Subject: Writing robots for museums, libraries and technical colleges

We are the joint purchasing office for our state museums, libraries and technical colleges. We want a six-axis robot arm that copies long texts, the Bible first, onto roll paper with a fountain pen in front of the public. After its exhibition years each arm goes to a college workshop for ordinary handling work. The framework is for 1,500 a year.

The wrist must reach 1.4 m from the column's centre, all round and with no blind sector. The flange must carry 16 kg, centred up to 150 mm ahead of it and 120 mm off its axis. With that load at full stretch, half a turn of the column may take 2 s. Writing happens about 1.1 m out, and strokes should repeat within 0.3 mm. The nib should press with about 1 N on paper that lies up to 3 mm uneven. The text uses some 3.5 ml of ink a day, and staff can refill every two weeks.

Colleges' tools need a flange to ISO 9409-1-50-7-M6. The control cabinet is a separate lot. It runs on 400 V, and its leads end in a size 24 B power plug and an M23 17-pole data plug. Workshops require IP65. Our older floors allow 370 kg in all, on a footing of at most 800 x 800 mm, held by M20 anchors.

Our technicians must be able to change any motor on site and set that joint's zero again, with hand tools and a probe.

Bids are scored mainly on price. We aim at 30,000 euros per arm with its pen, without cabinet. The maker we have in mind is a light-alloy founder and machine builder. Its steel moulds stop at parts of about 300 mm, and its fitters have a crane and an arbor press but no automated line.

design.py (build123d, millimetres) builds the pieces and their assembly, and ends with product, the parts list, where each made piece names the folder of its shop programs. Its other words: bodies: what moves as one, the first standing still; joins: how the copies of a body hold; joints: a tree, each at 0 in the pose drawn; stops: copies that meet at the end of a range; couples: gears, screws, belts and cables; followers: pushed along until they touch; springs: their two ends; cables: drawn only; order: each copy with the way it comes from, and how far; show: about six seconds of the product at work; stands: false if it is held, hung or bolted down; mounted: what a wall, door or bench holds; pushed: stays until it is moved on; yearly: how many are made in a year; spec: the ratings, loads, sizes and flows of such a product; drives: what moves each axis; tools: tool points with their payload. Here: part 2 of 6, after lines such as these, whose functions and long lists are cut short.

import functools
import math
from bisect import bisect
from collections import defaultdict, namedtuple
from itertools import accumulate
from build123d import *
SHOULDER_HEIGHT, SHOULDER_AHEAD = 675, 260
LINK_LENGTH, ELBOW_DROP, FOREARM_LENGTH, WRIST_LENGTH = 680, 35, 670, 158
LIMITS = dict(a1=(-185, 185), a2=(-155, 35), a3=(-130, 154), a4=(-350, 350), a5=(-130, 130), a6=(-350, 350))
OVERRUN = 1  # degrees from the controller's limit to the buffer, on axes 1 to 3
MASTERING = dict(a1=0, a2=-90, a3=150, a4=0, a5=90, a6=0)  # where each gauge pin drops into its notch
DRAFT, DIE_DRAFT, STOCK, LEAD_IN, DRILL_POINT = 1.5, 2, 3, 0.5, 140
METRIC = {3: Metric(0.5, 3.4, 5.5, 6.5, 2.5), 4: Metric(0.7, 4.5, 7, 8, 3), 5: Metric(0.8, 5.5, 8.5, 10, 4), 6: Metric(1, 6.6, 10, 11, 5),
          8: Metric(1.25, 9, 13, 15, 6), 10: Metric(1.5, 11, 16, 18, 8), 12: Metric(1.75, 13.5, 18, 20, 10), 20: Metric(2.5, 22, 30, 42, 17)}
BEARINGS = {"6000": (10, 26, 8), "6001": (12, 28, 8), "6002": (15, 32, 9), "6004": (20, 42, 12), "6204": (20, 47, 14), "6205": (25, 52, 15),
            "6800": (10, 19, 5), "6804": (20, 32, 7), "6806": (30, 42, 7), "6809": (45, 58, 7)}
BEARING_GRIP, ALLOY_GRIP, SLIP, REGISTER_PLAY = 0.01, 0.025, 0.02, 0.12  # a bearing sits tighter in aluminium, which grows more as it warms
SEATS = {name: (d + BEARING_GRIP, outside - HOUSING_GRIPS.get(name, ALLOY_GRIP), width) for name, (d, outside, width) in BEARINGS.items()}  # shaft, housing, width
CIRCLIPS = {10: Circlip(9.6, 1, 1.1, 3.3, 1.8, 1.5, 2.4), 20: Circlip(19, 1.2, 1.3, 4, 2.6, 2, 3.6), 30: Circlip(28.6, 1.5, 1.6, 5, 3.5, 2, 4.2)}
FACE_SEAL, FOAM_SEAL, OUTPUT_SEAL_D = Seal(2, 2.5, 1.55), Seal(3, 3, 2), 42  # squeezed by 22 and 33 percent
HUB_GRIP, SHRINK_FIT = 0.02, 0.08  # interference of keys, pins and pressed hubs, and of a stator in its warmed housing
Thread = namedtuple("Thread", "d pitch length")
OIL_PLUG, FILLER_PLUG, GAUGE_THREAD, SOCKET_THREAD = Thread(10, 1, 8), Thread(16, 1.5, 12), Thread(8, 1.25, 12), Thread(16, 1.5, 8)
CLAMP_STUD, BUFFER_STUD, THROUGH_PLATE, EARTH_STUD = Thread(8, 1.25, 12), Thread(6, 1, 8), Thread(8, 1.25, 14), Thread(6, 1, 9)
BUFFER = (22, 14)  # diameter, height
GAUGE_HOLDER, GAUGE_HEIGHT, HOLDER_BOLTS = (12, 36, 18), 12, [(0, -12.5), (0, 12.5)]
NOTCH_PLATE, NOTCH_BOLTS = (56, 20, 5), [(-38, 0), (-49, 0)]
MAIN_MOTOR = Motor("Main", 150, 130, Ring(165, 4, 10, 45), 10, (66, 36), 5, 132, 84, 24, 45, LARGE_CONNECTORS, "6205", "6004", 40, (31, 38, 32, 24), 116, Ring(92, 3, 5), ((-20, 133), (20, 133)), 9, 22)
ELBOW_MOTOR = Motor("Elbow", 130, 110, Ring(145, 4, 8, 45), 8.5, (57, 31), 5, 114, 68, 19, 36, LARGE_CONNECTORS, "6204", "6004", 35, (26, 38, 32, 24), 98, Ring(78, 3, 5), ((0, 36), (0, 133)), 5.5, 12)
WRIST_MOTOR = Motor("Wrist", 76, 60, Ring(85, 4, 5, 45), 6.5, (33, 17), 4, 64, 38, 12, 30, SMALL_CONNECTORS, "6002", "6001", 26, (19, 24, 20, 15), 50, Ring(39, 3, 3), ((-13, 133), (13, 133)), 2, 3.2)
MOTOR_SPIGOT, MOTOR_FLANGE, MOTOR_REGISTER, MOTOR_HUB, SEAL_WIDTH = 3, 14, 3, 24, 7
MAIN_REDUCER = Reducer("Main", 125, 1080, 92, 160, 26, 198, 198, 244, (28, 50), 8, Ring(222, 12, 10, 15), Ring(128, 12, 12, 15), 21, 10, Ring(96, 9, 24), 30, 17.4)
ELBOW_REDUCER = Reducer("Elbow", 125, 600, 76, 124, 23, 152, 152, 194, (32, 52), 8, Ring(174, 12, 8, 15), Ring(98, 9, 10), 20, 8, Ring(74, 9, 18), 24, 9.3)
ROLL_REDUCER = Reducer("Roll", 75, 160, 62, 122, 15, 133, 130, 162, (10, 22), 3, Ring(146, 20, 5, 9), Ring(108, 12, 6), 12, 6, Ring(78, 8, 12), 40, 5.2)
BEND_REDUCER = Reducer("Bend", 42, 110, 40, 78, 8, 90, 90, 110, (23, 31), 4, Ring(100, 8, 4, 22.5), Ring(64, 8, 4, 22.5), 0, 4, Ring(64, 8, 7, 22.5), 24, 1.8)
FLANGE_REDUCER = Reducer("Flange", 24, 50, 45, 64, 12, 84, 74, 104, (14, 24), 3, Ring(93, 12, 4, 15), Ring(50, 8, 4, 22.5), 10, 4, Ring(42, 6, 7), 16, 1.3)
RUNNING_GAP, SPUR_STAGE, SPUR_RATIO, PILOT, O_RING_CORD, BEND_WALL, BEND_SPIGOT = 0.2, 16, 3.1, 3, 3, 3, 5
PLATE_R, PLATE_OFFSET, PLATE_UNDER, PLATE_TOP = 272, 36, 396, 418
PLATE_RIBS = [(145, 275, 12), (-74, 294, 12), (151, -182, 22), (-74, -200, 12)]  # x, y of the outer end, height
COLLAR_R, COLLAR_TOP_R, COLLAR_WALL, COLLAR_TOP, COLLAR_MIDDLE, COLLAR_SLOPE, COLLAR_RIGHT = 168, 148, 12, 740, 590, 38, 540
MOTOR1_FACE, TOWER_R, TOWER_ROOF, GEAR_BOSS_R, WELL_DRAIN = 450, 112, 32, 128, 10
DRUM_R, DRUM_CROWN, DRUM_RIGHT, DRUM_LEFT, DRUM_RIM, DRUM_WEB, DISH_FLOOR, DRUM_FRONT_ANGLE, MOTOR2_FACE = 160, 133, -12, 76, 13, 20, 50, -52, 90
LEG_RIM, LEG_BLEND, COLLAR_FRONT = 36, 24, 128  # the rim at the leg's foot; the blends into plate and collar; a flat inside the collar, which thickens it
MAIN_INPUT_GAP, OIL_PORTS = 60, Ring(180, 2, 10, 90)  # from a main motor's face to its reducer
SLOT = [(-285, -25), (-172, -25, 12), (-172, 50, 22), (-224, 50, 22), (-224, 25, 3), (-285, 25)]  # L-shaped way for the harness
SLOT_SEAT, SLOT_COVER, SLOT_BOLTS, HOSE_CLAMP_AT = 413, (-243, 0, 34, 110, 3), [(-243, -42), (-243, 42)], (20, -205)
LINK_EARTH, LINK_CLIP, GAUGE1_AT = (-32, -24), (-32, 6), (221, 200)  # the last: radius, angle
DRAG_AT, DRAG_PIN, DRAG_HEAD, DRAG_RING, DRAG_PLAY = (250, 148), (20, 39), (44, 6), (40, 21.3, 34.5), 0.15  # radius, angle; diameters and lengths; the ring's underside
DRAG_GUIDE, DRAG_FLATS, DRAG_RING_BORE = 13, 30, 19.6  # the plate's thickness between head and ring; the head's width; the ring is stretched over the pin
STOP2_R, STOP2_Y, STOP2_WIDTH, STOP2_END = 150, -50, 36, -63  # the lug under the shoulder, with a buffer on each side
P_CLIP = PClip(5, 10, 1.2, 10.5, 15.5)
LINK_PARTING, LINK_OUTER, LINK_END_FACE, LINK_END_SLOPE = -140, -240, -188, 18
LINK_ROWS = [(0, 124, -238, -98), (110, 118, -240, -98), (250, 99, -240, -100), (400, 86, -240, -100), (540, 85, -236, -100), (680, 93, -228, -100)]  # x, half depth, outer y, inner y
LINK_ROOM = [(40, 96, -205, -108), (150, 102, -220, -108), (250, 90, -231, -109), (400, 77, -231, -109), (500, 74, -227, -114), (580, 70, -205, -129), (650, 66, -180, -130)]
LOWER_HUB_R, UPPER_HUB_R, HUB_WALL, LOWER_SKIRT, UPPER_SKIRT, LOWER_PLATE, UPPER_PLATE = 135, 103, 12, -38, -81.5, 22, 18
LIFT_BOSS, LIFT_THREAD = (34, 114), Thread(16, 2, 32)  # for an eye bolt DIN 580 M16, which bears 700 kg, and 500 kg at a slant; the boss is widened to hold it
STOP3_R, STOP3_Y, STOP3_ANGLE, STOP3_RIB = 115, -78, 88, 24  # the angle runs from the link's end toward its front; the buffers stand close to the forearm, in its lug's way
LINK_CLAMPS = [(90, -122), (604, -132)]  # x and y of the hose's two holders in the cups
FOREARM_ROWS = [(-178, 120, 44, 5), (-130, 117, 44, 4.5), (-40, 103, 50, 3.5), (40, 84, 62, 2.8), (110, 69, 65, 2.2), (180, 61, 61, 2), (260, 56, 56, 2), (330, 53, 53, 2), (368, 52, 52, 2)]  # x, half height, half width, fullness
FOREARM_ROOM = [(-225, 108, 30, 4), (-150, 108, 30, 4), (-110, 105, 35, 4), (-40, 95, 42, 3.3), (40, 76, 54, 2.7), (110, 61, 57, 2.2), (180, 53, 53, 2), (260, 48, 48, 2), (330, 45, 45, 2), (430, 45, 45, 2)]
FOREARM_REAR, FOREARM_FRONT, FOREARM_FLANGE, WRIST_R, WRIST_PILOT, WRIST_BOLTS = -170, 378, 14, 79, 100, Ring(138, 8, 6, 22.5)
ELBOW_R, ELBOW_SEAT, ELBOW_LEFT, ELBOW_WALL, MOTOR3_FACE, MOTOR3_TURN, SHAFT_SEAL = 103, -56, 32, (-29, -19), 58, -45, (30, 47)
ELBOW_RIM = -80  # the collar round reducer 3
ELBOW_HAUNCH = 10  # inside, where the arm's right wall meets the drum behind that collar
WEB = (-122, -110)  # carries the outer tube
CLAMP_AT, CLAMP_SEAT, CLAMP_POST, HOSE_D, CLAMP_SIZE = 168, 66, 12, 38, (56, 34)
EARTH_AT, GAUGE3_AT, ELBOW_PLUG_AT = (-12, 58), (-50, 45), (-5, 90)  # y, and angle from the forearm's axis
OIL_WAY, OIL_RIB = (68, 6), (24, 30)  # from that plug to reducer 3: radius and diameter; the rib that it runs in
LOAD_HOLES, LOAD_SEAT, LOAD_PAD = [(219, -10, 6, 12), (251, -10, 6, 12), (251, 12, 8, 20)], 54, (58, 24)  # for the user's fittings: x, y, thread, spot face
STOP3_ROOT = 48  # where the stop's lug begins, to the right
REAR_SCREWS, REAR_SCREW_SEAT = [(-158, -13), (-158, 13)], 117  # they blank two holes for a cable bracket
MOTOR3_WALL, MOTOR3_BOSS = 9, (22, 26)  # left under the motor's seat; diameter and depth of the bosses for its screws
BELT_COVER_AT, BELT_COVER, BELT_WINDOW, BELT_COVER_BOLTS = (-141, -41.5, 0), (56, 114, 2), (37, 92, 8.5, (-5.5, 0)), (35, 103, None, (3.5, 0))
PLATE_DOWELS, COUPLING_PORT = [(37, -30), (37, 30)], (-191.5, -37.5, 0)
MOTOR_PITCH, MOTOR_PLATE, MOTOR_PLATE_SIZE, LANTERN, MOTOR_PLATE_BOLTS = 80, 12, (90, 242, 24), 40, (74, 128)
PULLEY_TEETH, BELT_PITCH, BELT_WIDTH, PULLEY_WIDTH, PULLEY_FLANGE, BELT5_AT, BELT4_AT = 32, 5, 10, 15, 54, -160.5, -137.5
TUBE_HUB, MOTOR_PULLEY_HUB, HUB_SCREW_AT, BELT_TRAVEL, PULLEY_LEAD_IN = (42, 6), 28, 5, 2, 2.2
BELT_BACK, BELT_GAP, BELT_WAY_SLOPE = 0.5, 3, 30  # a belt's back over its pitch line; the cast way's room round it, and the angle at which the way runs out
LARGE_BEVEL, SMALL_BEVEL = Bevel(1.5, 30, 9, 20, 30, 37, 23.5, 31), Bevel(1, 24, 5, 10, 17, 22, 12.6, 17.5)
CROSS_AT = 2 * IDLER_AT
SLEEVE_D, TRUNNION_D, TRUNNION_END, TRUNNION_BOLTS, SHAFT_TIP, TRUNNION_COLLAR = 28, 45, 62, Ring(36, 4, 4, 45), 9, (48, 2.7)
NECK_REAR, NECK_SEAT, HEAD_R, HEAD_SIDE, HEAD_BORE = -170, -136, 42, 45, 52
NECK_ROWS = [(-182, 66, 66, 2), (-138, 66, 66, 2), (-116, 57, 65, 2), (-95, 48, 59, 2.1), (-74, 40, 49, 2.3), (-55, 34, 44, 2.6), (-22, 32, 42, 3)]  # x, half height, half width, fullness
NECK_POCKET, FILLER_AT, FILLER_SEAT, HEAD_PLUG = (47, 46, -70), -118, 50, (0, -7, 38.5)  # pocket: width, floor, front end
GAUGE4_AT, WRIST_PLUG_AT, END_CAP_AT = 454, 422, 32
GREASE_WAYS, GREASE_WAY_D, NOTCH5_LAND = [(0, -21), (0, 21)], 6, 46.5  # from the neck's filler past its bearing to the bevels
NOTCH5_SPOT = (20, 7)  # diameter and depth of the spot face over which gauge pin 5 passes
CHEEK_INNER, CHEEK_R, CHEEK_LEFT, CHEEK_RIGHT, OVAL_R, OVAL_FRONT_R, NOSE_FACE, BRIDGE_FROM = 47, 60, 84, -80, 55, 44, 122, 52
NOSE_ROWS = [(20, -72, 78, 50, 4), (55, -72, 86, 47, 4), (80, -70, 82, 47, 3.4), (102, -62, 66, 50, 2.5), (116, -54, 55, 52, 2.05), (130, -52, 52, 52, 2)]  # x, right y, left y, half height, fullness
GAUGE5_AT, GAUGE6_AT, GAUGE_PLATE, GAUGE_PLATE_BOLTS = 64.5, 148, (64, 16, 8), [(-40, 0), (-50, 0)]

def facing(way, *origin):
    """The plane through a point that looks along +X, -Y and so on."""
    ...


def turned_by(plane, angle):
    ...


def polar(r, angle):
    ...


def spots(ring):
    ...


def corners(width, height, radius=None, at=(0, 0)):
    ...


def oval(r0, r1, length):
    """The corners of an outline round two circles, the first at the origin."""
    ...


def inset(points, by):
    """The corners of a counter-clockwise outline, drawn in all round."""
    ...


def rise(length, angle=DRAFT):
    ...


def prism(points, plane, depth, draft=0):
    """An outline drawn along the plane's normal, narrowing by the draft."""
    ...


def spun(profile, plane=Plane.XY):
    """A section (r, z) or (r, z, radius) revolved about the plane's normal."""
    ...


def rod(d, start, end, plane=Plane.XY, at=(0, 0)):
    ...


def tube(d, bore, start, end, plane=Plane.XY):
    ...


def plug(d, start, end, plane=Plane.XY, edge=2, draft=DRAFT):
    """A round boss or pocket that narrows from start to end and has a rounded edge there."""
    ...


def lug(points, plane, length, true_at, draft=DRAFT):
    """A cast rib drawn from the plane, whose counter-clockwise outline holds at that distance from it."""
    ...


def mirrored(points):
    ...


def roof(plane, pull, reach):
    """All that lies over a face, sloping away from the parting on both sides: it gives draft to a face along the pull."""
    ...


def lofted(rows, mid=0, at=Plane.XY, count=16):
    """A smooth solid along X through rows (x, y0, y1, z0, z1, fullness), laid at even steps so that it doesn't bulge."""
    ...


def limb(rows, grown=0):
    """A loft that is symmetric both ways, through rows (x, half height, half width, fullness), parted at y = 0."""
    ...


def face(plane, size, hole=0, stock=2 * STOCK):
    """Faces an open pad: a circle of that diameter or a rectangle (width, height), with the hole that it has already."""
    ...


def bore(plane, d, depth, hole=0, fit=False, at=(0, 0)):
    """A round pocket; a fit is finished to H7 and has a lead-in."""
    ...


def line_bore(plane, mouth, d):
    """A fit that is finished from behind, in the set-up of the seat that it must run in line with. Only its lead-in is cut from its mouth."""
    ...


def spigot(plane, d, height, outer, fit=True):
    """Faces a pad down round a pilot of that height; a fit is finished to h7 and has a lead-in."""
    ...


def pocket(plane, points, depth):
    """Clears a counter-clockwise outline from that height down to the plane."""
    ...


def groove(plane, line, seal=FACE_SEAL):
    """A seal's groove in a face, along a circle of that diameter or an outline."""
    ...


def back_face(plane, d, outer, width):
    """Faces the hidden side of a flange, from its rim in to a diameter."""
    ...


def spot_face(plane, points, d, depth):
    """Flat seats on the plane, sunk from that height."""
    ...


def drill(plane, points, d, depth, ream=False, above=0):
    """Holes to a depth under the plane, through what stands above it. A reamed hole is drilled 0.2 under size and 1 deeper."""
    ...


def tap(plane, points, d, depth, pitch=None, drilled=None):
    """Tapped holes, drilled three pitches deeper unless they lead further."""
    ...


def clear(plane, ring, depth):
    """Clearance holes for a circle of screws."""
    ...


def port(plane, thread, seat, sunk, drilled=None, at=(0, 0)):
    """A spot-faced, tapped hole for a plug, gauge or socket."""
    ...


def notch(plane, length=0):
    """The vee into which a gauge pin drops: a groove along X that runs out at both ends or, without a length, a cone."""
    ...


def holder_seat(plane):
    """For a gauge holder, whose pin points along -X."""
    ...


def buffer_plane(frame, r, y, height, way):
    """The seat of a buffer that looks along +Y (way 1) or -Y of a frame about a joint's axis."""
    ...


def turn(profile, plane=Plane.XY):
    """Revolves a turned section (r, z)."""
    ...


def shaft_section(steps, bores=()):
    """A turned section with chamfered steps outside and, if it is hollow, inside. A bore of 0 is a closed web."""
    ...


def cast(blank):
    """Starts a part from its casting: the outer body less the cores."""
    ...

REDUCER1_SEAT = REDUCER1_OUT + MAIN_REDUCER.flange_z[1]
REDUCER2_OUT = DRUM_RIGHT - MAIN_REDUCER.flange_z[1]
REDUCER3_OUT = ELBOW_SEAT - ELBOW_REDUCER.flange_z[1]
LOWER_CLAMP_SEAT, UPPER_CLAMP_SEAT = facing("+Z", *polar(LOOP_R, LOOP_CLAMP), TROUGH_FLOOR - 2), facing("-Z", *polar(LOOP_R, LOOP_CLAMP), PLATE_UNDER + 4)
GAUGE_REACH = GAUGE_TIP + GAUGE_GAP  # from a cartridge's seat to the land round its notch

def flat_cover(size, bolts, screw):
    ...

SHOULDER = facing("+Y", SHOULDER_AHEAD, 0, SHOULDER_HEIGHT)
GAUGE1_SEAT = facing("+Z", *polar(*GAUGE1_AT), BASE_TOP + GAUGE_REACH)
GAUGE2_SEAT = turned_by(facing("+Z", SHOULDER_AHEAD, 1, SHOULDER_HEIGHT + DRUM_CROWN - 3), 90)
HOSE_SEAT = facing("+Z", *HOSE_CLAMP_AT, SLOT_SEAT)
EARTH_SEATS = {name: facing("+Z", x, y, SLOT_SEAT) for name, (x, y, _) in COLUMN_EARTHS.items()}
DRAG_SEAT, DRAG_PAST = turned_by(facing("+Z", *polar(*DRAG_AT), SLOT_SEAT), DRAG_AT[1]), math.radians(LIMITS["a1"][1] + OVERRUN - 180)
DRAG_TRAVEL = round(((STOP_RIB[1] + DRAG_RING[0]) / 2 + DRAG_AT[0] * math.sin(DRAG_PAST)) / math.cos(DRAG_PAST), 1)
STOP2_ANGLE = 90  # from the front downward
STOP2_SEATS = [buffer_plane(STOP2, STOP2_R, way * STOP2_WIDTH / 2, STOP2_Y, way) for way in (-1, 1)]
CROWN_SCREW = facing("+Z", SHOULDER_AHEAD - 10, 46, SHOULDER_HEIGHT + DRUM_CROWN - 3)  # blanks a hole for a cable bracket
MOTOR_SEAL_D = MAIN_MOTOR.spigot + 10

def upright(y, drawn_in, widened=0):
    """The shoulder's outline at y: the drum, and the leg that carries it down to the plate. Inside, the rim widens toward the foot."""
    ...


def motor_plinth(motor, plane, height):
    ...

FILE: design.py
@functools.cache
def column_blank():
    """Parted at y = 0. One core forms the well of motor 1 with the chamber of reducer 1, another the chamber of reducer 2."""
    collar = spun([(0, PLATE_UNDER + 8), (COLLAR_R, PLATE_UNDER + 8), (COLLAR_TOP_R, COLLAR_TOP), (0, COLLAR_TOP + 30)])
    with BuildPart() as shoulder:
        for steps in ([(DRUM_RIGHT + 2, 3), (DRUM_RIGHT + 5, 0.3), (0, 0)], [(0, 0), (DRUM_LEFT - 4, 3), (DRUM_LEFT - 1, 4.5), (DRUM_LEFT, 7)]):
            add(Solid.make_loft([upright(*step) for step in steps], ruled=True))
        dish = Solid.make_loft([upright(y, DRUM_RIM + by, LEG_RIM - DRUM_RIM) for y, by in ((DRUM_WEB, 10), (DRUM_WEB + 5, 5), (DRUM_LEFT + 1, 0))], ruled=True)
        add(dish, mode=Mode.SUBTRACT)
        add(spun([(0, DRUM_RIGHT - STOCK), (GEAR_BOSS_R - 2, DRUM_RIGHT - STOCK), (GEAR_BOSS_R, 0), (GEAR_BOSS_R - 6, DISH_FLOOR - 14, 14), (104, DISH_FLOOR, 14), (0, DISH_FLOOR)], SHOULDER))
        add(motor_plinth(MAIN_MOTOR, SHOULDER.offset(DISH_FLOOR - 8), MOTOR2_FACE + STOCK - DISH_FLOOR + 8))
    with BuildPart() as blank:
        reach = PLATE_R + PLATE_OFFSET + 2
        with BuildSketch(Plane.XY.offset(PLATE_UNDER - 1)):
            with BuildLine():  # widest on the parting
                left = ThreePointArc((PLATE_R, PLATE_OFFSET), (0, PLATE_OFFSET + PLATE_R), (-PLATE_R, PLATE_OFFSET))
                right = ThreePointArc((PLATE_R + 1, 0), (0, PLATE_OFFSET - PLATE_R), (-PLATE_R - 1, 0))
                for end in (0, 1):
                    Line(left @ end, right @ end)
            make_face()
        extrude(amount=PLATE_TOP - PLATE_UNDER + 2, dir=(0, 0, 1))
        thin = rise(reach, 1)
        add(prism([(0, PLATE_UNDER), (reach, PLATE_UNDER + thin), (reach, PLATE_TOP - thin), (0, PLATE_TOP), (-reach, PLATE_TOP - thin), (-reach, PLATE_UNDER + thin)], facing("+X", -reach, 0, 0), 2 * reach), mode=Mode.INTERSECT)
        for x, end, height in PLATE_RIBS:
            side = facing("+Y" if end > 0 else "-Y", x, 0, PLATE_TOP - 6)
            top = -math.copysign(height + 10, end)
            add(prism(corners(26, abs(top) + 8, 9, (0, top / 2 + math.copysign(4, end))), side, abs(end) - 8, 1))
        for end in (112, -56):  # the leg's foot spreads on the plate
            side = facing("+Y" if end > 0 else "-Y", 196, 0, PLATE_TOP + 2)
            add(prism(corners(56, 34, 14), side, abs(end), 4))
        chin, under = Vector(SHOULDER_AHEAD, SHOULDER_HEIGHT) + Vector(*polar(DRUM_R - 2, DRUM_FRONT_ANGLE)), PLATE_TOP - 2
        toe = chin.X - (chin.Y - under) * math.tan(math.radians(-DRUM_FRONT_ANGLE))
        blend = [(toe - 20, under - 8), (toe + 74, under - 8), (toe + 74, under), (toe, under, LEG_BLEND), (chin.X, chin.Y), (toe - 20, under + 12)]
        add([prism(blend, facing("-Y"), -end, 3) & rod(2 * PLATE_R - 6, PLATE_UNDER, PLATE_TOP + 46) for end in (DRUM_LEFT - 5, DRUM_RIGHT + 5)])
        add(spun([(0, REDUCER1_SEAT - 12), (GEAR_BOSS_R, REDUCER1_SEAT - 12), (GEAR_BOSS_R, PLATE_UNDER + 6), (0, PLATE_UNDER + 6)]).cut(roof(facing("-Z", 0, 0, REDUCER1_SEAT - 5.5), (0, 1, 0), GEAR_BOSS_R + 2)))
        add(collar)
        add(shoulder.part)
        add(lug(corners(24, STOP2_WIDTH + 4, 3, (0, 0)), turned_by(facing("-Y", SHOULDER_AHEAD, 0, SHOULDER_HEIGHT - STOP2_R - 1), 90), -STOP2_END, -STOP2_Y))
    with BuildPart() as well:
        floor, ledge = PLATE_TOP + 2, MOTOR1_FACE + STOCK
        chamber, neck = MAIN_REDUCER.body / 2 - STOCK, MAIN_MOTOR.spigot / 2 - STOCK
        add(spun([(0, REDUCER1_SEAT - 70), (chamber - 20, REDUCER1_SEAT - 50), (chamber, REDUCER1_SEAT - 12), (chamber, MOTOR1_FACE - TOWER_ROOF - 4, 10), (neck, MOTOR1_FACE - TOWER_ROOF), (neck, ledge), (TOWER_R - 2, ledge, 5), (TOWER_R, floor, 8),
                  (COLLAR_R - COLLAR_WALL - 1, floor, 8), (COLLAR_TOP_R - COLLAR_WALL, COLLAR_TOP - 1), (0, COLLAR_TOP + 20)]))
        add(prism(corners(60, 2 * COLLAR_R, at=(COLLAR_FRONT + 30, 0)), Plane.XY.offset(floor - 1), COLLAR_TOP), mode=Mode.SUBTRACT)
        crown = facing("+Z", 0, 0, COLLAR_MIDDLE).rotated((0, -COLLAR_SLOPE, 0))
        lowered = [(DRUM_RIGHT, COLLAR_RIGHT, LEG_BLEND), (DRUM_RIGHT, COLLAR_TOP + 100), (-2 * COLLAR_R, COLLAR_TOP + 100), (-2 * COLLAR_R, COLLAR_RIGHT)]
        over = prism(corners(600, 600), crown, 400).fuse(prism(lowered, facing("+X", -2 * COLLAR_R, 0, 0), 4 * COLLAR_R))
        add(collar & over)
        add(Solid.make_loft([upright(DRUM_RIGHT, -0.5), upright(DRUM_LEFT + 0.5, -0.5)], ruled=True) & rod(2 * DRUM_R + 12, -30, 90, SHOULDER), mode=Mode.SUBTRACT)
    through = spun([(0, -70), (chamber - 6, -70), (chamber, 0), (chamber - 1, MOTOR2_FACE - MAIN_INPUT_GAP + 7, 8), (neck + 1, MOTOR2_FACE - MAIN_INPUT_GAP + 9, 5), (neck, MOTOR2_FACE + STOCK), (neck - 4, MOTOR2_FACE + 45), (0, MOTOR2_FACE + 45)], SHOULDER)
    return blank.part, [well.part, through]


def main_drive_seats(motor_face, case_face, port_floor, chamber):
    """What a main motor and its reducer need on the two sides of a wall, behind a chamber of that depth."""
    bore(case_face, MAIN_REDUCER.body, MAIN_REDUCER.length - MAIN_REDUCER.flange_z[1], hole=MAIN_REDUCER.body - 10, fit=True)
    tap(case_face, spots(MAIN_REDUCER.bolts), MAIN_REDUCER.bolts.size, 21)
    line_bore(case_face.offset(-chamber), motor_face, MAIN_MOTOR.spigot)
    tap(motor_face, spots(MAIN_MOTOR.bolts), MAIN_MOTOR.bolts.size, 19)
    groove(motor_face, MOTOR_SEAL_D)
    for at in spots(OIL_PORTS):
        port(port_floor, OIL_PLUG, 16, 5, drilled=TOWER_ROOF + 12, at=at)


def make_column():
    motor1, case1 = facing("+Z", 0, 0, MOTOR1_FACE), facing("-Z", 0, 0, REDUCER1_SEAT)
    motor2, case2 = SHOULDER.offset(MOTOR2_FACE), facing("-Y", SHOULDER_AHEAD, DRUM_RIGHT, SHOULDER_HEIGHT)
    with BuildPart() as column:
        cast(column_blank())
        face(case2, 2 * GEAR_BOSS_R, hole=MAIN_REDUCER.body - 10, stock=9)
        face(motor2, (MAIN_MOTOR.square + 4, MAIN_MOTOR.square + 4))
        main_drive_seats(motor2, case2, SHOULDER.offset(DISH_FLOOR - 1), MOTOR2_FACE - MAIN_INPUT_GAP + 6 - DRUM_RIGHT)
        face(case1, 2 * GEAR_BOSS_R + 4, hole=MAIN_REDUCER.body - 10, stock=7)
        pocket(motor1, corners(MAIN_MOTOR.square + 4, MAIN_MOTOR.square + 4, 11), STOCK + 1)
        main_drive_seats(motor1, case1, motor1.offset(-1), MOTOR1_FACE - TOWER_ROOF - 2 - REDUCER1_SEAT)
        x, y, length, width, _ = SLOT_COVER
        seat = facing("+Z", 0, 0, SLOT_SEAT)
        pocket(seat, corners(length + 30, width + 4, 8, (x - 13, y)), 5)
        pocket(facing("+Z", 0, 0, PLATE_UNDER - 1), SLOT, PLATE_TOP - PLATE_UNDER + 2)
        tap(seat, SLOT_BOLTS, 6, 11)
        port(HOSE_SEAT, THROUGH_PLATE, 20, 6)
        port(UPPER_CLAMP_SEAT, CLAMP_STUD, 20, 4)
        for stud in EARTH_SEATS.values():
            port(stud, EARTH_STUD._replace(length=SLOT_SEAT - PLATE_UNDER), 20, 5)
        port(GAUGE1_SEAT, GAUGE_THREAD._replace(length=GAUGE1_SEAT.origin.Z - PLATE_UNDER), 20, 4)
        holder_seat(GAUGE2_SEAT)
        port(CROWN_SCREW, Thread(8, METRIC[8].pitch, 10), METRIC[8].counterbore + 1, 3)
        pocket(DRAG_SEAT, corners(DRAG_FLATS + DRAG_PLAY, 2 * DRAG_TRAVEL + DRAG_HEAD[0] + 12, 10.5), 5)
        d = DRAG_PIN[0] + DRAG_PLAY
        pocket(DRAG_SEAT.offset(PLATE_UNDER - SLOT_SEAT), corners(d, 2 * DRAG_TRAVEL + d, d / 2), SLOT_SEAT - PLATE_UNDER)
        d = DRAG_RING[0] + 4
        pocket(Plane(DRAG_SEAT.offset(-DRAG_GUIDE).location * Rot(180, 0, 0)), corners(d, 2 * DRAG_TRAVEL + d, d / 2), 4)
        drill(facing("-Y", 0, -COLLAR_R - 1, PLATE_TOP + 1 + WELL_DRAIN / 2), [(0, 0)], WELL_DRAIN, 26)  # lets water out of the well of motor 1
        for way, buffer in zip((-1, 1), STOP2_SEATS):
            pocket(facing("-Y", SHOULDER_AHEAD, STOP2_Y + 13, SHOULDER_HEIGHT - STOP2_R), corners(26, 50, 10.5, (-way * (STOP2_WIDTH / 2 + 13), 0)), STOP2_Y + 14 - STOP2_END)
            tap(buffer, [(0, 0)], BUFFER_STUD.d, BUFFER_STUD.length + 2)
    return column.part


DRAG_CLIP = (-DRAG_RING[2], -1)


def make_drag_stop():
    """Hangs through the column's plate by its head, whose flats run in a groove, and carries a buffer ring."""
    (d, length), clip = DRAG_PIN, CIRCLIPS[DRAG_PIN[0]]
    with BuildPart() as pin:
        turn(shaft_section([(d, -length, 0), (DRAG_HEAD[0], 0, DRAG_HEAD[1])]))
        add(tube(d + 1, clip.groove, DRAG_CLIP[0] - clip.slot, DRAG_CLIP[0]), mode=Mode.SUBTRACT)
        for side in (1, -1):
            pocket(Plane.XY.offset(-0.5), corners(14, DRAG_HEAD[0] + 6, 5.5, (side * (DRAG_FLATS / 2 + 7), 0)), DRAG_HEAD[1] + 0.5)
    return pin.part


def make_slot_cover():
    x, y, length, width, thick = SLOT_COVER
    with BuildPart() as cover:
        with BuildSketch():
            with Locations((x, y)):
                RectangleRounded(length, width, 8)
            with Locations(SLOT_BOLTS):
                Circle(METRIC[6].clearance / 2, mode=Mode.SUBTRACT)
        extrude(amount=thick)
    return cover.part


# ================================================================ link arm
LINK_HUBS = [(0, MAIN_REDUCER, REDUCER2_OUT, LOWER_HUB_R, LOWER_SKIRT, LOWER_PLATE), (LINK_LENGTH, ELBOW_REDUCER, REDUCER3_OUT, UPPER_HUB_R, UPPER_SKIRT, UPPER_PLATE)]
# Each of these frames lies about a joint, where the other link's stop stands at one end of its range
LOWER_STOPS = [turned_by(facing("+Y", 0, LINK_PARTING, 0), STOP2_ANGLE - end) for end in (LIMITS["a2"][0] - OVERRUN, LIMITS["a2"][1] + OVERRUN)]
UPPER_STOPS = [turned_by(facing("+Y", LINK_LENGTH, LINK_PARTING, 0), STOP3_ANGLE - back) for back in (0, LIMITS["a3"][1] - LIMITS["a3"][0] + 2 * OVERRUN)]
STOP3_FACES = [(BUFFER[1], -1), (-STOP3_RIB - BUFFER[1], 1)]  # where each buffer of axis 3 sits in its frame, and which way it looks
STOP3_SEATS = [buffer_plane(frame, STOP3_R, y, STOP3_Y - LINK_PARTING, way) for frame, (y, way) in zip(UPPER_STOPS, STOP3_FACES)]
NOTCH_AHEAD = GAUGE_REACH - GAUGE_HOLDER[0] / 2  # of a holder's middle
NOTCH2_SEAT = facing("+X", DRUM_CROWN - 3 + GAUGE_HEIGHT - NOTCH_PLATE[2] / 2, GAUGE2_SEAT.origin.Y - NOTCH_AHEAD, 0)
NOTCH3_LAND = turned_by(facing("+Y", LINK_LENGTH, GAUGE3_AT[0] - NOTCH_AHEAD, 0), MASTERING["a3"] - GAUGE3_AT[1])


def skirt_bore(reducer):
    return reducer.bolts.pcd + METRIC[reducer.bolts.size].head + 3


@functools.cache
def link_blank():
    """A hollow beam between two cups that are cut off at a slant. The core runs from cup to cup, and the harness after it."""
    def beam(rows, n):
        return lofted([(x, -half, half, outer, inner, n) for x, half, outer, inner in rows], LINK_PARTING if rows is LINK_ROWS else LINK_PARTING - 20, facing("+Y"))

    with BuildPart() as blank:
        add(beam(LINK_ROWS, 5))
        for x, reducer, output, r, skirt, plate in LINK_HUBS:
            axis, rim = facing("+Y", x, 0, 0), skirt + STOCK
            add(spun([(0, LINK_OUTER - 6), (r - rise(LINK_PARTING - LINK_OUTER), LINK_OUTER - 6), (r, LINK_PARTING), (r - rise(rim - LINK_PARTING), rim), (0, rim)], axis))
            add(plug(skirt_bore(reducer) - 4, rim + 1, output + PILOT + STOCK, axis), mode=Mode.SUBTRACT)
            slant = facing("-Y", x, LINK_END_FACE, 0).rotated((0, 0, LINK_END_SLOPE if x else -LINK_END_SLOPE))
            add(prism(corners(420, 320), slant, 150), mode=Mode.SUBTRACT)
        add(spun([(0, 95), (LIFT_BOSS[0] / 2 + 1, 95), (LIFT_BOSS[0] / 2, LIFT_BOSS[1] + 1.5), (0, LIFT_BOSS[1] + 2.5)], facing("+X", LINK_LENGTH, LINK_PARTING + 0.5, 0)))
        contact = STOP2_WIDTH / 2 + BUFFER[1]
        rib = [(121, contact, 3), (STOP2_R + 11, contact, 3), (STOP2_R + 3, contact + 22, 6), (106, contact + 36, 3)]
        for frame, shape in zip(LOWER_STOPS, (rib, mirrored(rib))):
            add(lug(shape, frame, LOWER_SKIRT - LINK_PARTING, STOP2_Y - LINK_PARTING))
        add(lug(corners(16, NOTCH_PLATE[1] + 4, 3, (NOTCH2_SEAT.origin.X - 6, 0)), facing("+Y", 0, -104, 0), LOWER_SKIRT + 104, LOWER_SKIRT + 104))
        bosses = [[(106, 12, 3), (128, 12, 3), (121, 46, 6), (97, 46, 3)], mirrored([(101, 36, 3), (128, 36, 3), (108, 68, 6), (84, 68, 3)])]
        for frame, shape, end in zip(UPPER_STOPS, bosses, (NOTCH3_LAND.origin.Y + 1.5, STOP3_Y + BUFFER[0] / 2)):
            add(lug(shape, frame, end - LINK_PARTING, STOP3_Y - LINK_PARTING))
            add(lug([(x - 9, y * 0.98, r) for x, y, r in inset(shape, 1)], frame, UPPER_SKIRT - 1 - LINK_PARTING, STOP3_Y - LINK_PARTING))
    with BuildPart() as core:
        add(beam(LINK_ROOM, 4))
        for x, reducer, output, r, skirt, plate in LINK_HUBS:
            inner = r - HUB_WALL
            add(spun([(0, LINK_OUTER - 30), (inner - 6, LINK_OUTER - 30), (inner, LINK_PARTING), (inner - 1, output - plate - 2, 8), (0, output - plate - 2)], facing("+Y", x, 0, 0)))
        add(prism(corners(36, LIFT_BOSS[0], 8, (LIFT_BOSS[1] - LIFT_THREAD.length + 3, 0)), facing("-Y", LINK_LENGTH, -120, 0), 36, 2), mode=Mode.SUBTRACT)
        add([plug(24, 80, -y, facing("-Y", x, 0, 0), 2, 1.5) for x, y in LINK_CLAMPS], mode=Mode.SUBTRACT)
    return blank.part, [core.part]


def make_link_arm():
    with BuildPart() as link:
        cast(link_blank())
        for x, reducer, output, r, skirt, plate in LINK_HUBS:
            rim, seat, cup = facing("+Y", x, skirt, 0), facing("+Y", x, output + PILOT, 0), facing("-Y", x, output - plate, 0)
            face(rim, 2 * r + 2, hole=skirt_bore(reducer) - 10)
            bore(rim, skirt_bore(reducer), skirt - output - PILOT - STOCK - 3, hole=skirt_bore(reducer) - 10)
            bore(seat.offset(STOCK + 3), skirt_bore(reducer), STOCK + 3)
            bore(seat, reducer.carrier, PILOT, fit=True)
            clear(seat.offset(-PILOT), reducer.output, plate + 2)
            groove(seat.offset(-PILOT), OUTPUT_SEAL_D)
            bore(cup.offset(2), reducer.output.pcd + 27, 2)
            tap(cup, [(0, 0)], OIL_PLUG.d, plate + 2, OIL_PLUG.pitch)
        cup = facing("-Y", 0, REDUCER2_OUT - LOWER_PLATE, 0)
        tap(cup, [LINK_EARTH], EARTH_STUD.d, EARTH_STUD.length + 2)
        tap(cup, [(LINK_CLIP[0] + P_CLIP.screw_at, LINK_CLIP[1])], 4, 10)
        for x, y in LINK_CLAMPS:
            tap(facing("-Y", x, y, 0), [(0, 0)], CLAMP_STUD.d, CLAMP_STUD.length + 2)
        top = facing("+X", LINK_LENGTH + LIFT_BOSS[1], LINK_PARTING, 0)
        pocket(facing("+Y", top.origin.X + 15, LINK_PARTING - 19, 0), corners(30, 60, 10.5), 38)
        tap(top, [(0, 0)], LIFT_THREAD.d, LIFT_THREAD.length, LIFT_THREAD.pitch)
        pocket(facing("+Y", NOTCH2_SEAT.origin.X + 13, NOTCH2_SEAT.origin.Y - NOTCH_PLATE[0] - 1, 0), corners(26, 52, 10.5), 36)
        tap(NOTCH2_SEAT, NOTCH_BOLTS, 4, 8.5)
        for frame, (y, way), seat in zip(UPPER_STOPS, STOP3_FACES, STOP3_SEATS):
            pocket(frame.offset(STOP3_Y - 11.5 - LINK_PARTING), corners(36, 14, 4.5, (STOP3_R + 1, y + way * 7)), 34)
            tap(seat, [(0, 0)], BUFFER_STUD.d, BUFFER_STUD.length + 2)
        pocket(NOTCH3_LAND, corners(54, 62, 10.5, (STOP3_R, 0)), 2)
        notch(Plane(NOTCH3_LAND.location * Pos(STOP3_R, 0, 0)), 36)
    return link.part


# ================================================================ forearm; X is the axis of the wrist's shafts
ELBOW = facing("+Y", 0, 0, ELBOW_DROP)
MOTOR3 = Plane(ELBOW.offset(MOTOR3_FACE).location * Rot(0, 0, MOTOR3_TURN))
CLAMP_PLANE, BELT_COVER_SEAT = facing("+Z", CLAMP_AT, 0, CLAMP_SEAT), facing("-Y", *BELT_COVER_AT)
STOP3 = turned_by(facing("-Y", 0, 0, ELBOW_DROP), LIMITS["a3"][1] + OVERRUN - STOP3_ANGLE)  # of the lug that meets the link's two buffers

def on_elbow(y, angle):
    x, z = polar(1, angle)
    return Plane((x * (ELBOW_R - 2), y, ELBOW_DROP + z * (ELBOW_R - 2)), x_dir=(0, 1, 0), z_dir=(x, 0, z))


@functools.cache
def forearm_blank():
    """Parted at y = 0, with one core from end to end that also opens the seat of motor 3 and the belts' way, which clears them wherever their motors stand."""
    collar = FOREARM_FRONT - FOREARM_FLANGE
    way_r, way_end = round(PULLEY_R + BELT_BACK + BELT_GAP), BELT4_AT + BELT_WIDTH / 2 + BELT_GAP
    belt_way = corners(2 * way_r, 2 * (MOTOR_PITCH + BELT_TRAVEL + way_r), way_r)
    with BuildPart() as blank:
        add(limb(FOREARM_ROWS).cut(roof(facing("-X", FOREARM_REAR - 3.5, 0, 0), (0, 1, 0), 70)))
        flange = spun([(0, collar - 30), (50, collar - 30), (58, collar - 5, 8), (WRIST_R, collar - 2, 4), (WRIST_R, FOREARM_FRONT + 8), (0, FOREARM_FRONT + 8)], facing("+X"))
        add(flange.cut(roof(facing("+X", FOREARM_FRONT + 4, 0, 0), (0, 1, 0), WRIST_R + 2)))
        add(spun([(0, ELBOW_RIM - STOCK), (ELBOW_R - 1.5, ELBOW_RIM - STOCK), (ELBOW_R, 0), (ELBOW_R - 1, ELBOW_LEFT, 12), (0, ELBOW_LEFT + 10)], ELBOW))
        add(motor_plinth(ELBOW_MOTOR, MOTOR3.offset(-MOTOR3_FACE + 8), WRIST_R + 1 - 8))  # cast high, as a foot for milling the other side
        add(spun([(0, 56), (19, 56), (14, CLAMP_SEAT + 2), (0, CLAMP_SEAT + 3)], facing("+Z", CLAMP_AT, 0, 0)))
        add(lug(corners(30, STOP3_RIB, 3, (STOP3_R - 6, STOP3_RIB / 2)), STOP3, STOCK - ELBOW_RIM - 1, -STOP3_Y))
        add(plug(ELBOW_REDUCER.flange - 4, ELBOW_RIM - STOCK - 1, ELBOW_SEAT - STOCK, ELBOW), mode=Mode.SUBTRACT)
        add(plug(ELBOW_REDUCER.body - 4, ELBOW_SEAT - STOCK - 1, ELBOW_WALL[0] - 2, ELBOW), mode=Mode.SUBTRACT)
    with BuildPart() as core:
        add(lofted([(x, -h, h, -w, min(w, MOTOR3_FACE - MOTOR3_WALL), n) for x, h, w, n in FOREARM_ROOM], at=facing("+Y")))
        add(prism(belt_way, facing("+X", way_end, 0, 0), FOREARM_ROOM[0][0] - way_end))
        add(prism(belt_way, facing("+X", way_end, 0, 0), WEB[0] - way_end, BELT_WAY_SLOPE))
        neck = ELBOW_MOTOR.spigot / 2 - STOCK
        add(spun([(0, ELBOW_WALL[1] - 2), (ELBOW_R - 17, ELBOW_WALL[1] - 2), (ELBOW_R - 17, ELBOW_LEFT - 10, 10), (neck, ELBOW_LEFT - 4, 5), (neck, WRIST_R + 1), (neck - 3, WRIST_R + 35), (0, WRIST_R + 35)], ELBOW))
        add([plug(MOTOR3_BOSS[0] + 2, 0, -MOTOR3_BOSS[1], Plane(MOTOR3.location * Pos(*p)), 4, 3) for p in spots(ELBOW_MOTOR.bolts)], mode=Mode.SUBTRACT)
        drum, foot = ELBOW_R - 4, ELBOW_SEAT - ELBOW_HAUNCH
        add(spun([(0, ELBOW_WALL[1]), (drum, ELBOW_WALL[1]), (drum, ELBOW_SEAT + ELBOW_HAUNCH, ELBOW_HAUNCH), (drum + 2 * ELBOW_HAUNCH, foot), (0, foot)], ELBOW), mode=Mode.SUBTRACT)
        add(prism(corners(OIL_RIB[0], 50, 8, (0, -OIL_WAY[0] - 15)), ELBOW.offset(ELBOW_WALL[1] - 3), OIL_RIB[1], 2), mode=Mode.SUBTRACT)
        add(prism(corners(LOAD_PAD[0], 56, 10, ((LOAD_HOLES[0][0] + LOAD_HOLES[1][0]) / 2, 0)), facing("+Z", 0, 0, LOAD_SEAT + 6), -LOAD_PAD[1], 2), mode=Mode.SUBTRACT)
        add(tube(300, BEARINGS["6806"][1] - 8, WEB[0] - 2, WEB[1], facing("+X")), mode=Mode.SUBTRACT)
    return blank.part, [core.part]


def make_forearm():
    rear, front, case = facing("-X", FOREARM_REAR, 0, 0), facing("+X", FOREARM_FRONT, 0, 0), facing("-Y", 0, ELBOW_SEAT, ELBOW_DROP)
    web, wall = facing("-X", WEB[0], 0, 0), facing("-Y", 0, ELBOW_WALL[0], ELBOW_DROP)
    _, seat, width = SEATS["6806"]
    with BuildPart() as arm:
        cast(forearm_blank())
        face(front, 2 * WRIST_R + 4, hole=86)
        bore(front, WRIST_PILOT, 5, hole=88, fit=True)
        clear(front, WRIST_BOLTS, FOREARM_FLANGE + 6)
        back_face(facing("-X", FOREARM_FRONT - FOREARM_FLANGE, 0, 0), WRIST_BOLTS.pcd - 12, 2 * WRIST_R, 8)
        face(rear, (MOTOR_PLATE_SIZE[0] + 8, MOTOR_PLATE_SIZE[1] + 8))
        tap(rear, corners(*MOTOR_PLATE_BOLTS), 6, 16)
        drill(rear, PLATE_DOWELS, 5 - HUB_GRIP, 12, ream=True)
        bore(web.offset(2), seat + 10, 2, hole=seat - 8)
        bore(web, seat, width, hole=seat - 8, fit=True)
        bore(web.offset(-width), BEARINGS["6806"][1] - 2, WEB[1] - WEB[0] - width + 1, hole=seat - 8)
        face(case.offset(ELBOW_SEAT - ELBOW_RIM), 2 * STOP3_R + 26, hole=ELBOW_REDUCER.flange - 8)
        bore(case.offset(ELBOW_SEAT - ELBOW_RIM), ELBOW_REDUCER.flange + 1, ELBOW_SEAT - ELBOW_RIM, hole=ELBOW_REDUCER.body - 10)
        bore(case, ELBOW_REDUCER.body, ELBOW_WALL[0] - ELBOW_SEAT, fit=True)
        tap(case, spots(ELBOW_REDUCER.bolts), ELBOW_REDUCER.bolts.size, 18)
        bore(wall, SHAFT_SEAL[1], SEAL_WIDTH, fit=True)
        bore(wall.offset(-SEAL_WIDTH), SHAFT_SEAL[0] + 6, 4)
        pocket(BELT_COVER_SEAT, corners(BELT_COVER[0] + 12, BELT_COVER[1] + 2, 8.5, (-5, 0)), 5)
        pocket(BELT_COVER_SEAT.offset(-15), corners(*BELT_WINDOW), 15)
        tap(BELT_COVER_SEAT, corners(*BELT_COVER_BOLTS), 4, 9.5, drilled=11)
        face(MOTOR3.offset(9), (ELBOW_MOTOR.square + 4, ELBOW_MOTOR.square + 4), stock=WRIST_R - MOTOR3_FACE - 7)
        pocket(MOTOR3, corners(ELBOW_MOTOR.square + 8, ELBOW_MOTOR.square + 8, 16), 10)
        bore(MOTOR3, ELBOW_MOTOR.spigot, 8, hole=ELBOW_MOTOR.spigot - 8, fit=True)
        tap(MOTOR3, spots(ELBOW_MOTOR.bolts), ELBOW_MOTOR.bolts.size, 18)
        root = Plane(STOP3.offset(STOP3_ROOT).location * Rot(0, 0, math.degrees(STOP3_RIB / 2 / ELBOW_R)) * Rot(180, 0, 0))
        pocket(root, corners(34, 60, 10.5, (ELBOW_R + 16.5, 0)), STOP3_ROOT + ELBOW_LEFT - 8)  # the rib runs to the parting for the mould's sake; only its end stays
        port(CLAMP_PLANE, CLAMP_STUD, 32, 4)
        port(on_elbow(*ELBOW_PLUG_AT), OIL_PLUG, 16, 3, drilled=ELBOW_R + 1 - OIL_WAY[0])  # fills reducer 3 when it is up, and drains it when it is down
        drill(wall, [(0, OIL_WAY[0])], OIL_WAY[1], ELBOW_PLUG_AT[0] - ELBOW_WALL[0])
        for x, y, size, seat_d in LOAD_HOLES:
            port(facing("+Z", x, y, LOAD_SEAT), Thread(size, METRIC[size].pitch, size), seat_d, 5)
        spot_face(facing("+Z", 0, 0, REAR_SCREW_SEAT), REAR_SCREWS, METRIC[5].counterbore, 3)
        tap(facing("+Z", 0, 0, REAR_SCREW_SEAT), REAR_SCREWS, 5, 14)
        holder_seat(on_elbow(*GAUGE3_AT))
        port(on_elbow(*EARTH_AT), EARTH_STUD, 20, 3)
    return arm.part


def make_belt_cover():
    """Closes the window through which the belts are laid on their pulleys, and their tension is measured."""
    return flat_cover(BELT_COVER, BELT_COVER_BOLTS, 4)


@functools.cache
def motor_plate_blank():
    width, height, radius = MOTOR_PLATE_SIZE
    with BuildPart() as blank:
        add(prism(corners(width + 1, height + 1, radius), facing("-X", FOREARM_REAR + 2, 0, 0), MOTOR_PLATE + 4, DIE_DRAFT))
        add(prism(corners(WRIST_MOTOR.square + 3, WRIST_MOTOR.square + 3, 9), facing("-X", FOREARM_REAR - MOTOR_PLATE, 0, 0), LANTERN + 2, DIE_DRAFT))
        add(plug(WRIST_MOTOR.spigot - 4, MOTOR_PLATE + LANTERN + 3, MOTOR_PLATE + 2, facing("-X", FOREARM_REAR, 0, 0), 4, 3), mode=Mode.SUBTRACT)
        for z in (MOTOR_PITCH, -MOTOR_PITCH):
            add(plug(WRIST_MOTOR.spigot - 2, MOTOR_PLATE + 3, -5, facing("-X", FOREARM_REAR, 0, z), 1, 3), mode=Mode.SUBTRACT)
    return blank.part, []


def make_motor_plate():
    """Carries the three wrist motors; the outer two slide inward to take their belts, and outward to tighten them."""
    front, rear = facing("+X", FOREARM_REAR, 0, 0), facing("-X", FOREARM_REAR - MOTOR_PLATE, 0, 0)
    lantern, (_, seat, width), bolts = rear.offset(LANTERN), SEATS["6804"], WRIST_MOTOR.bolts
    guide = WRIST_MOTOR.spigot + 0.2
    with BuildPart() as plate:
        cast(motor_plate_blank())
        face(front, (MOTOR_PLATE_SIZE[0] + 4, MOTOR_PLATE_SIZE[1] + 4))
        bore(front, seat, width, fit=True)
        bore(front.offset(-width), seat - 5, MOTOR_PLATE - width + 3)
        drill(front, PLATE_DOWELS, 5 + SLIP, 8.5, ream=True)
        face(lantern, (WRIST_MOTOR.square + 4, WRIST_MOTOR.square + 4))
        bore(lantern, WRIST_MOTOR.spigot, 5, hole=WRIST_MOTOR.spigot - 6, fit=True)
        tap(lantern, spots(bolts), bolts.size, 13)
        for z in (MOTOR_PITCH, -MOTOR_PITCH):
            pocket(rear, corners(120, 100, 8, (0, z + math.copysign(10, z))), 3)
            pocket(rear.offset(-MOTOR_PLATE - 1), corners(guide, guide + 2 * BELT_TRAVEL, guide / 2, (0, z)), MOTOR_PLATE + 1)
        tap(rear, [(x, y + z) for z in (MOTOR_PITCH, -MOTOR_PITCH) for x, y in spots(bolts)], bolts.size, MOTOR_PLATE + 2)
        spot_face(rear.offset(-6.5), corners(*MOTOR_PLATE_BOLTS), METRIC[6].counterbore, 6.5)
        drill(rear.offset(-6.5), corners(*MOTOR_PLATE_BOLTS), METRIC[6].clearance, MOTOR_PLATE - 5)
        port(facing("-Y", *COUPLING_PORT), FILLER_PLUG._replace(length=15), 24, 9)  # for the key that tightens the coupling
    return plate.part


# ================================================================ wrist
REDUCER4_OUT = FOREARM_LENGTH + NECK_REAR
REDUCER4_SEAT = REDUCER4_OUT - ROLL_REDUCER.flange_z[1]
GAUGE4_SEAT, WRIST_PLUG_SEAT = turned_by(facing("+Y", GAUGE4_AT, WRIST_R - 1.5, 0), 180), facing("+Z", WRIST_PLUG_AT, 0, WRIST_R - 2)
NOTCH4_SEAT = turned_by(facing("+Y", GAUGE4_AT + NOTCH_AHEAD - FOREARM_LENGTH, GAUGE4_SEAT.origin.Y + GAUGE_HEIGHT - NOTCH_PLATE[2] / 2, 0), 180)
NOTCH4_BOSS = facing("+Y", NOTCH4_SEAT.origin.X - (NOTCH_BOLTS[0][0] + NOTCH_BOLTS[1][0]) / 2, 0, 0)
GAUGE5_SEAT = turned_by(facing("-Z", 0, GAUGE5_AT, 2 - CHEEK_R), -90)
GAUGE6_SEAT = facing("+Y", GAUGE6_AT, FLANGE_REDUCER.nose / 2 - 3 + GAUGE_REACH - GAUGE_PLATE[2], 0)
NECK_SCREWS = [p for k, p in enumerate(spots(ROLL_REDUCER.output)) if k % 3]
TUBE5_BEARING = -LARGE_BEVEL.back


@functools.cache
def wrist_housing_blank():
    rear, front = FOREARM_FRONT - 2, REDUCER4_SEAT + 2
    with BuildPart() as blank:
        add(spun([(19, rear - 4), (WRIST_PILOT / 2 + 2, rear - 4), (WRIST_PILOT / 2 + 2.5, rear), (WRIST_R - 1, rear), (WRIST_R + 1, front), (ROLL_REDUCER.body / 2 - 1.5, front),
                  (ROLL_REDUCER.body / 2 - 4, rear + 14, 8), (20, rear + 14, 2)], facing("+X")))
    return blank.part, []


def make_wrist_housing():
    rear, front = facing("-X", FOREARM_FRONT, 0, 0), facing("+X", REDUCER4_SEAT, 0, 0)
    with BuildPart() as housing:
        cast(wrist_housing_blank())
        face(rear.offset(4), WRIST_PILOT + 10, hole=34)
        bore(rear.offset(4), SHAFT_SEAL[1], SEAL_WIDTH, hole=36, fit=True)
        spigot(rear, WRIST_PILOT - REGISTER_PLAY, 4, 2 * WRIST_R + 4)
        tap(rear, spots(WRIST_BOLTS), WRIST_BOLTS.size, 14)
        face(front, 2 * WRIST_R + 6, hole=ROLL_REDUCER.body - 6)
        bore(front, ROLL_REDUCER.body, ROLL_REDUCER.length - ROLL_REDUCER.flange_z[1] + 1, hole=ROLL_REDUCER.body - 8, fit=True)
        tap(front, spots(ROLL_REDUCER.bolts), ROLL_REDUCER.bolts.size, 15)
        holder_seat(GAUGE4_SEAT)
        port(WRIST_PLUG_SEAT, OIL_PLUG, 16, 3, drilled=18)
    return housing.part


@functools.cache
def neck_blank():
    """Parted at y = 0, with a core along the shafts."""
    side = HEAD_SIDE + 2
    with BuildPart() as blank:
        add(limb(NECK_ROWS).cut(roof(facing("-X", NECK_REAR - 5.5, 0, 0), (0, 1, 0), 70)))
        add(spun([(0, -side), (HEAD_R - 1.5, -side), (HEAD_R, 0), (HEAD_R - 1.5, side), (0, side)], facing("+Y")))
        add(plug(26, 58, NOTCH4_SEAT.origin.Y + 2, NOTCH4_BOSS))
    core = spun([(0, -215), (34, -205), (40, -180), (40, -128, 30), (23, -68, 20), (23, -52, 4), (12, -50, 3), (12, -32), (HEAD_BORE / 2 - 3, -32), (HEAD_BORE / 2 - 3, 66), (0, 76)], facing("+X"))
    return blank.part, [core]


def make_wrist_neck():
    rear, front = facing("-X", NECK_REAR - 2, 0, 0), facing("+X", HEAD_R, 0, 0)
    left, right = facing("+Y", 0, HEAD_SIDE, 0), facing("-Y", 0, -HEAD_SIDE, 0)
    _, seat, width = SEATS["6804"]
    with BuildPart() as neck:
        cast(neck_blank())
        face(rear, 140, hole=74)
        bore(rear, ROLL_REDUCER.carrier, 2, hole=76, fit=True)
        drill(rear.offset(-2), NECK_SCREWS, METRIC[6].clearance, NECK_SEAT - NECK_REAR + 1)
        bore(front, HEAD_BORE, HEAD_R - TUBE5_BEARING - 2, hole=HEAD_BORE - 6, fit=True)
        bore(facing("+X", TUBE5_BEARING + 2, 0, 0), seat, width + 2, hole=24, fit=True)
        bore(facing("+X", TUBE5_BEARING - width, 0, 0), seat - 4, 14, hole=24)
        drill(facing("+X", TUBE5_BEARING + 2, 0, 0), GREASE_WAYS, GREASE_WAY_D, 24)
        face(left, 2 * HEAD_R + 2)
        face(NOTCH4_BOSS.offset(NOTCH4_SEAT.origin.Y), 28, stock=3)
        tap(NOTCH4_SEAT, NOTCH_BOLTS, 4, 8.5)
        land = facing("+Y", GAUGE5_SEAT.origin.Z - GAUGE_HEIGHT, NOTCH5_LAND, 0)
        spot_face(land, [(0, 0)], *NOTCH5_SPOT)
        notch(land)
        bore(left, HEAD_BORE + 2 * FACE_SEAL.width, FACE_SEAL.depth)
        bore(left.offset(-FACE_SEAL.depth), HEAD_BORE, HEAD_SIDE - FACE_SEAL.depth, fit=True)
        tap(left, spots(BEND_REDUCER.output), BEND_REDUCER.output.size, 12.5)
        face(right, 2 * HEAD_R + 2)
        bore(right, SLEEVE_D, HEAD_SIDE - 18, fit=True)
        tap(right, spots(TRUNNION_BOLTS), TRUNNION_BOLTS.size, 10)
        port(facing("+Z", FILLER_AT, 0, FILLER_SEAT), FILLER_PLUG._replace(length=16), 24, 15, drilled=24)
        port(facing("+Z", *HEAD_PLUG), OIL_PLUG, 16, 4, drilled=16)
        wide, floor, end = NECK_POCKET
        for angle in range(45, 360, 90):
            way = Vector(0, *polar(1, angle))
            pocket(Plane(way * floor, x_dir=(1, 0, 0), z_dir=way), corners(end - NECK_SEAT, wide, 4.5, ((end + NECK_SEAT) / 2, 0)), 22)
    return neck.part


@functools.cache
def fork_blank():
    """Two cheeks and the nose for reducer 6, scooped to pass the neck. Parted at z = 0, with a core in each cheek and one in the nose."""
    with BuildPart() as blank:
        add(lofted([(x, right, left, -half, half, n) for x, right, left, half, n in NOSE_ROWS], count=12).cut(roof(facing("+X", NOSE_FACE + 3.5, 0, 0), (0, 0, 1), 60)))
        add(spun([(0, 30), (CHEEK_R, 30), (CHEEK_R, CHEEK_LEFT + 5), (0, CHEEK_LEFT + 5)], facing("+Y")).cut(roof(facing("+Y", 0, CHEEK_LEFT + 3.5, 0), (0, 0, 1), CHEEK_R + 2)))
        add(prism(oval(OVAL_R, OVAL_FRONT_R, CROSS_AT), facing("-Y", 0, -30, 0), 56).cut(roof(facing("-Y", 0, CHEEK_RIGHT - 3.5, 0), (0, 0, 1), 70)))
        gap = corners(BRIDGE_FROM + 90, 2 * CHEEK_INNER, 12, (BRIDGE_FROM / 2 - 45, 0))
        for way in ("+Z", "-Z"):
            add(prism(gap, facing(way), 70, -DRAFT), mode=Mode.SUBTRACT)
        for end in LIMITS["a5"]:
            add(limb(NECK_ROWS[:-1] + [(-40, 33, 42, 2.8)], 2.5).rotate(Axis.Y, end), mode=Mode.SUBTRACT)
    left, right = BEND_REDUCER.body / 2 - STOCK, 23
    cheeks = [spun([(0, CHEEK_INNER + 7), (left, CHEEK_INNER + 8, 3), (left, 120), (0, 135)], facing("+Y")), spun([(0, 10), (right, 20), (right, 115), (0, 125)], facing("-Y"))]
    nose = spun([(0, 104), (FLANGE_REDUCER.body / 2 - STOCK, 104, 3), (FLANGE_REDUCER.body / 2 - STOCK, 160), (0, 175)], facing("+X"))
    return blank.part, [*cheeks, nose]
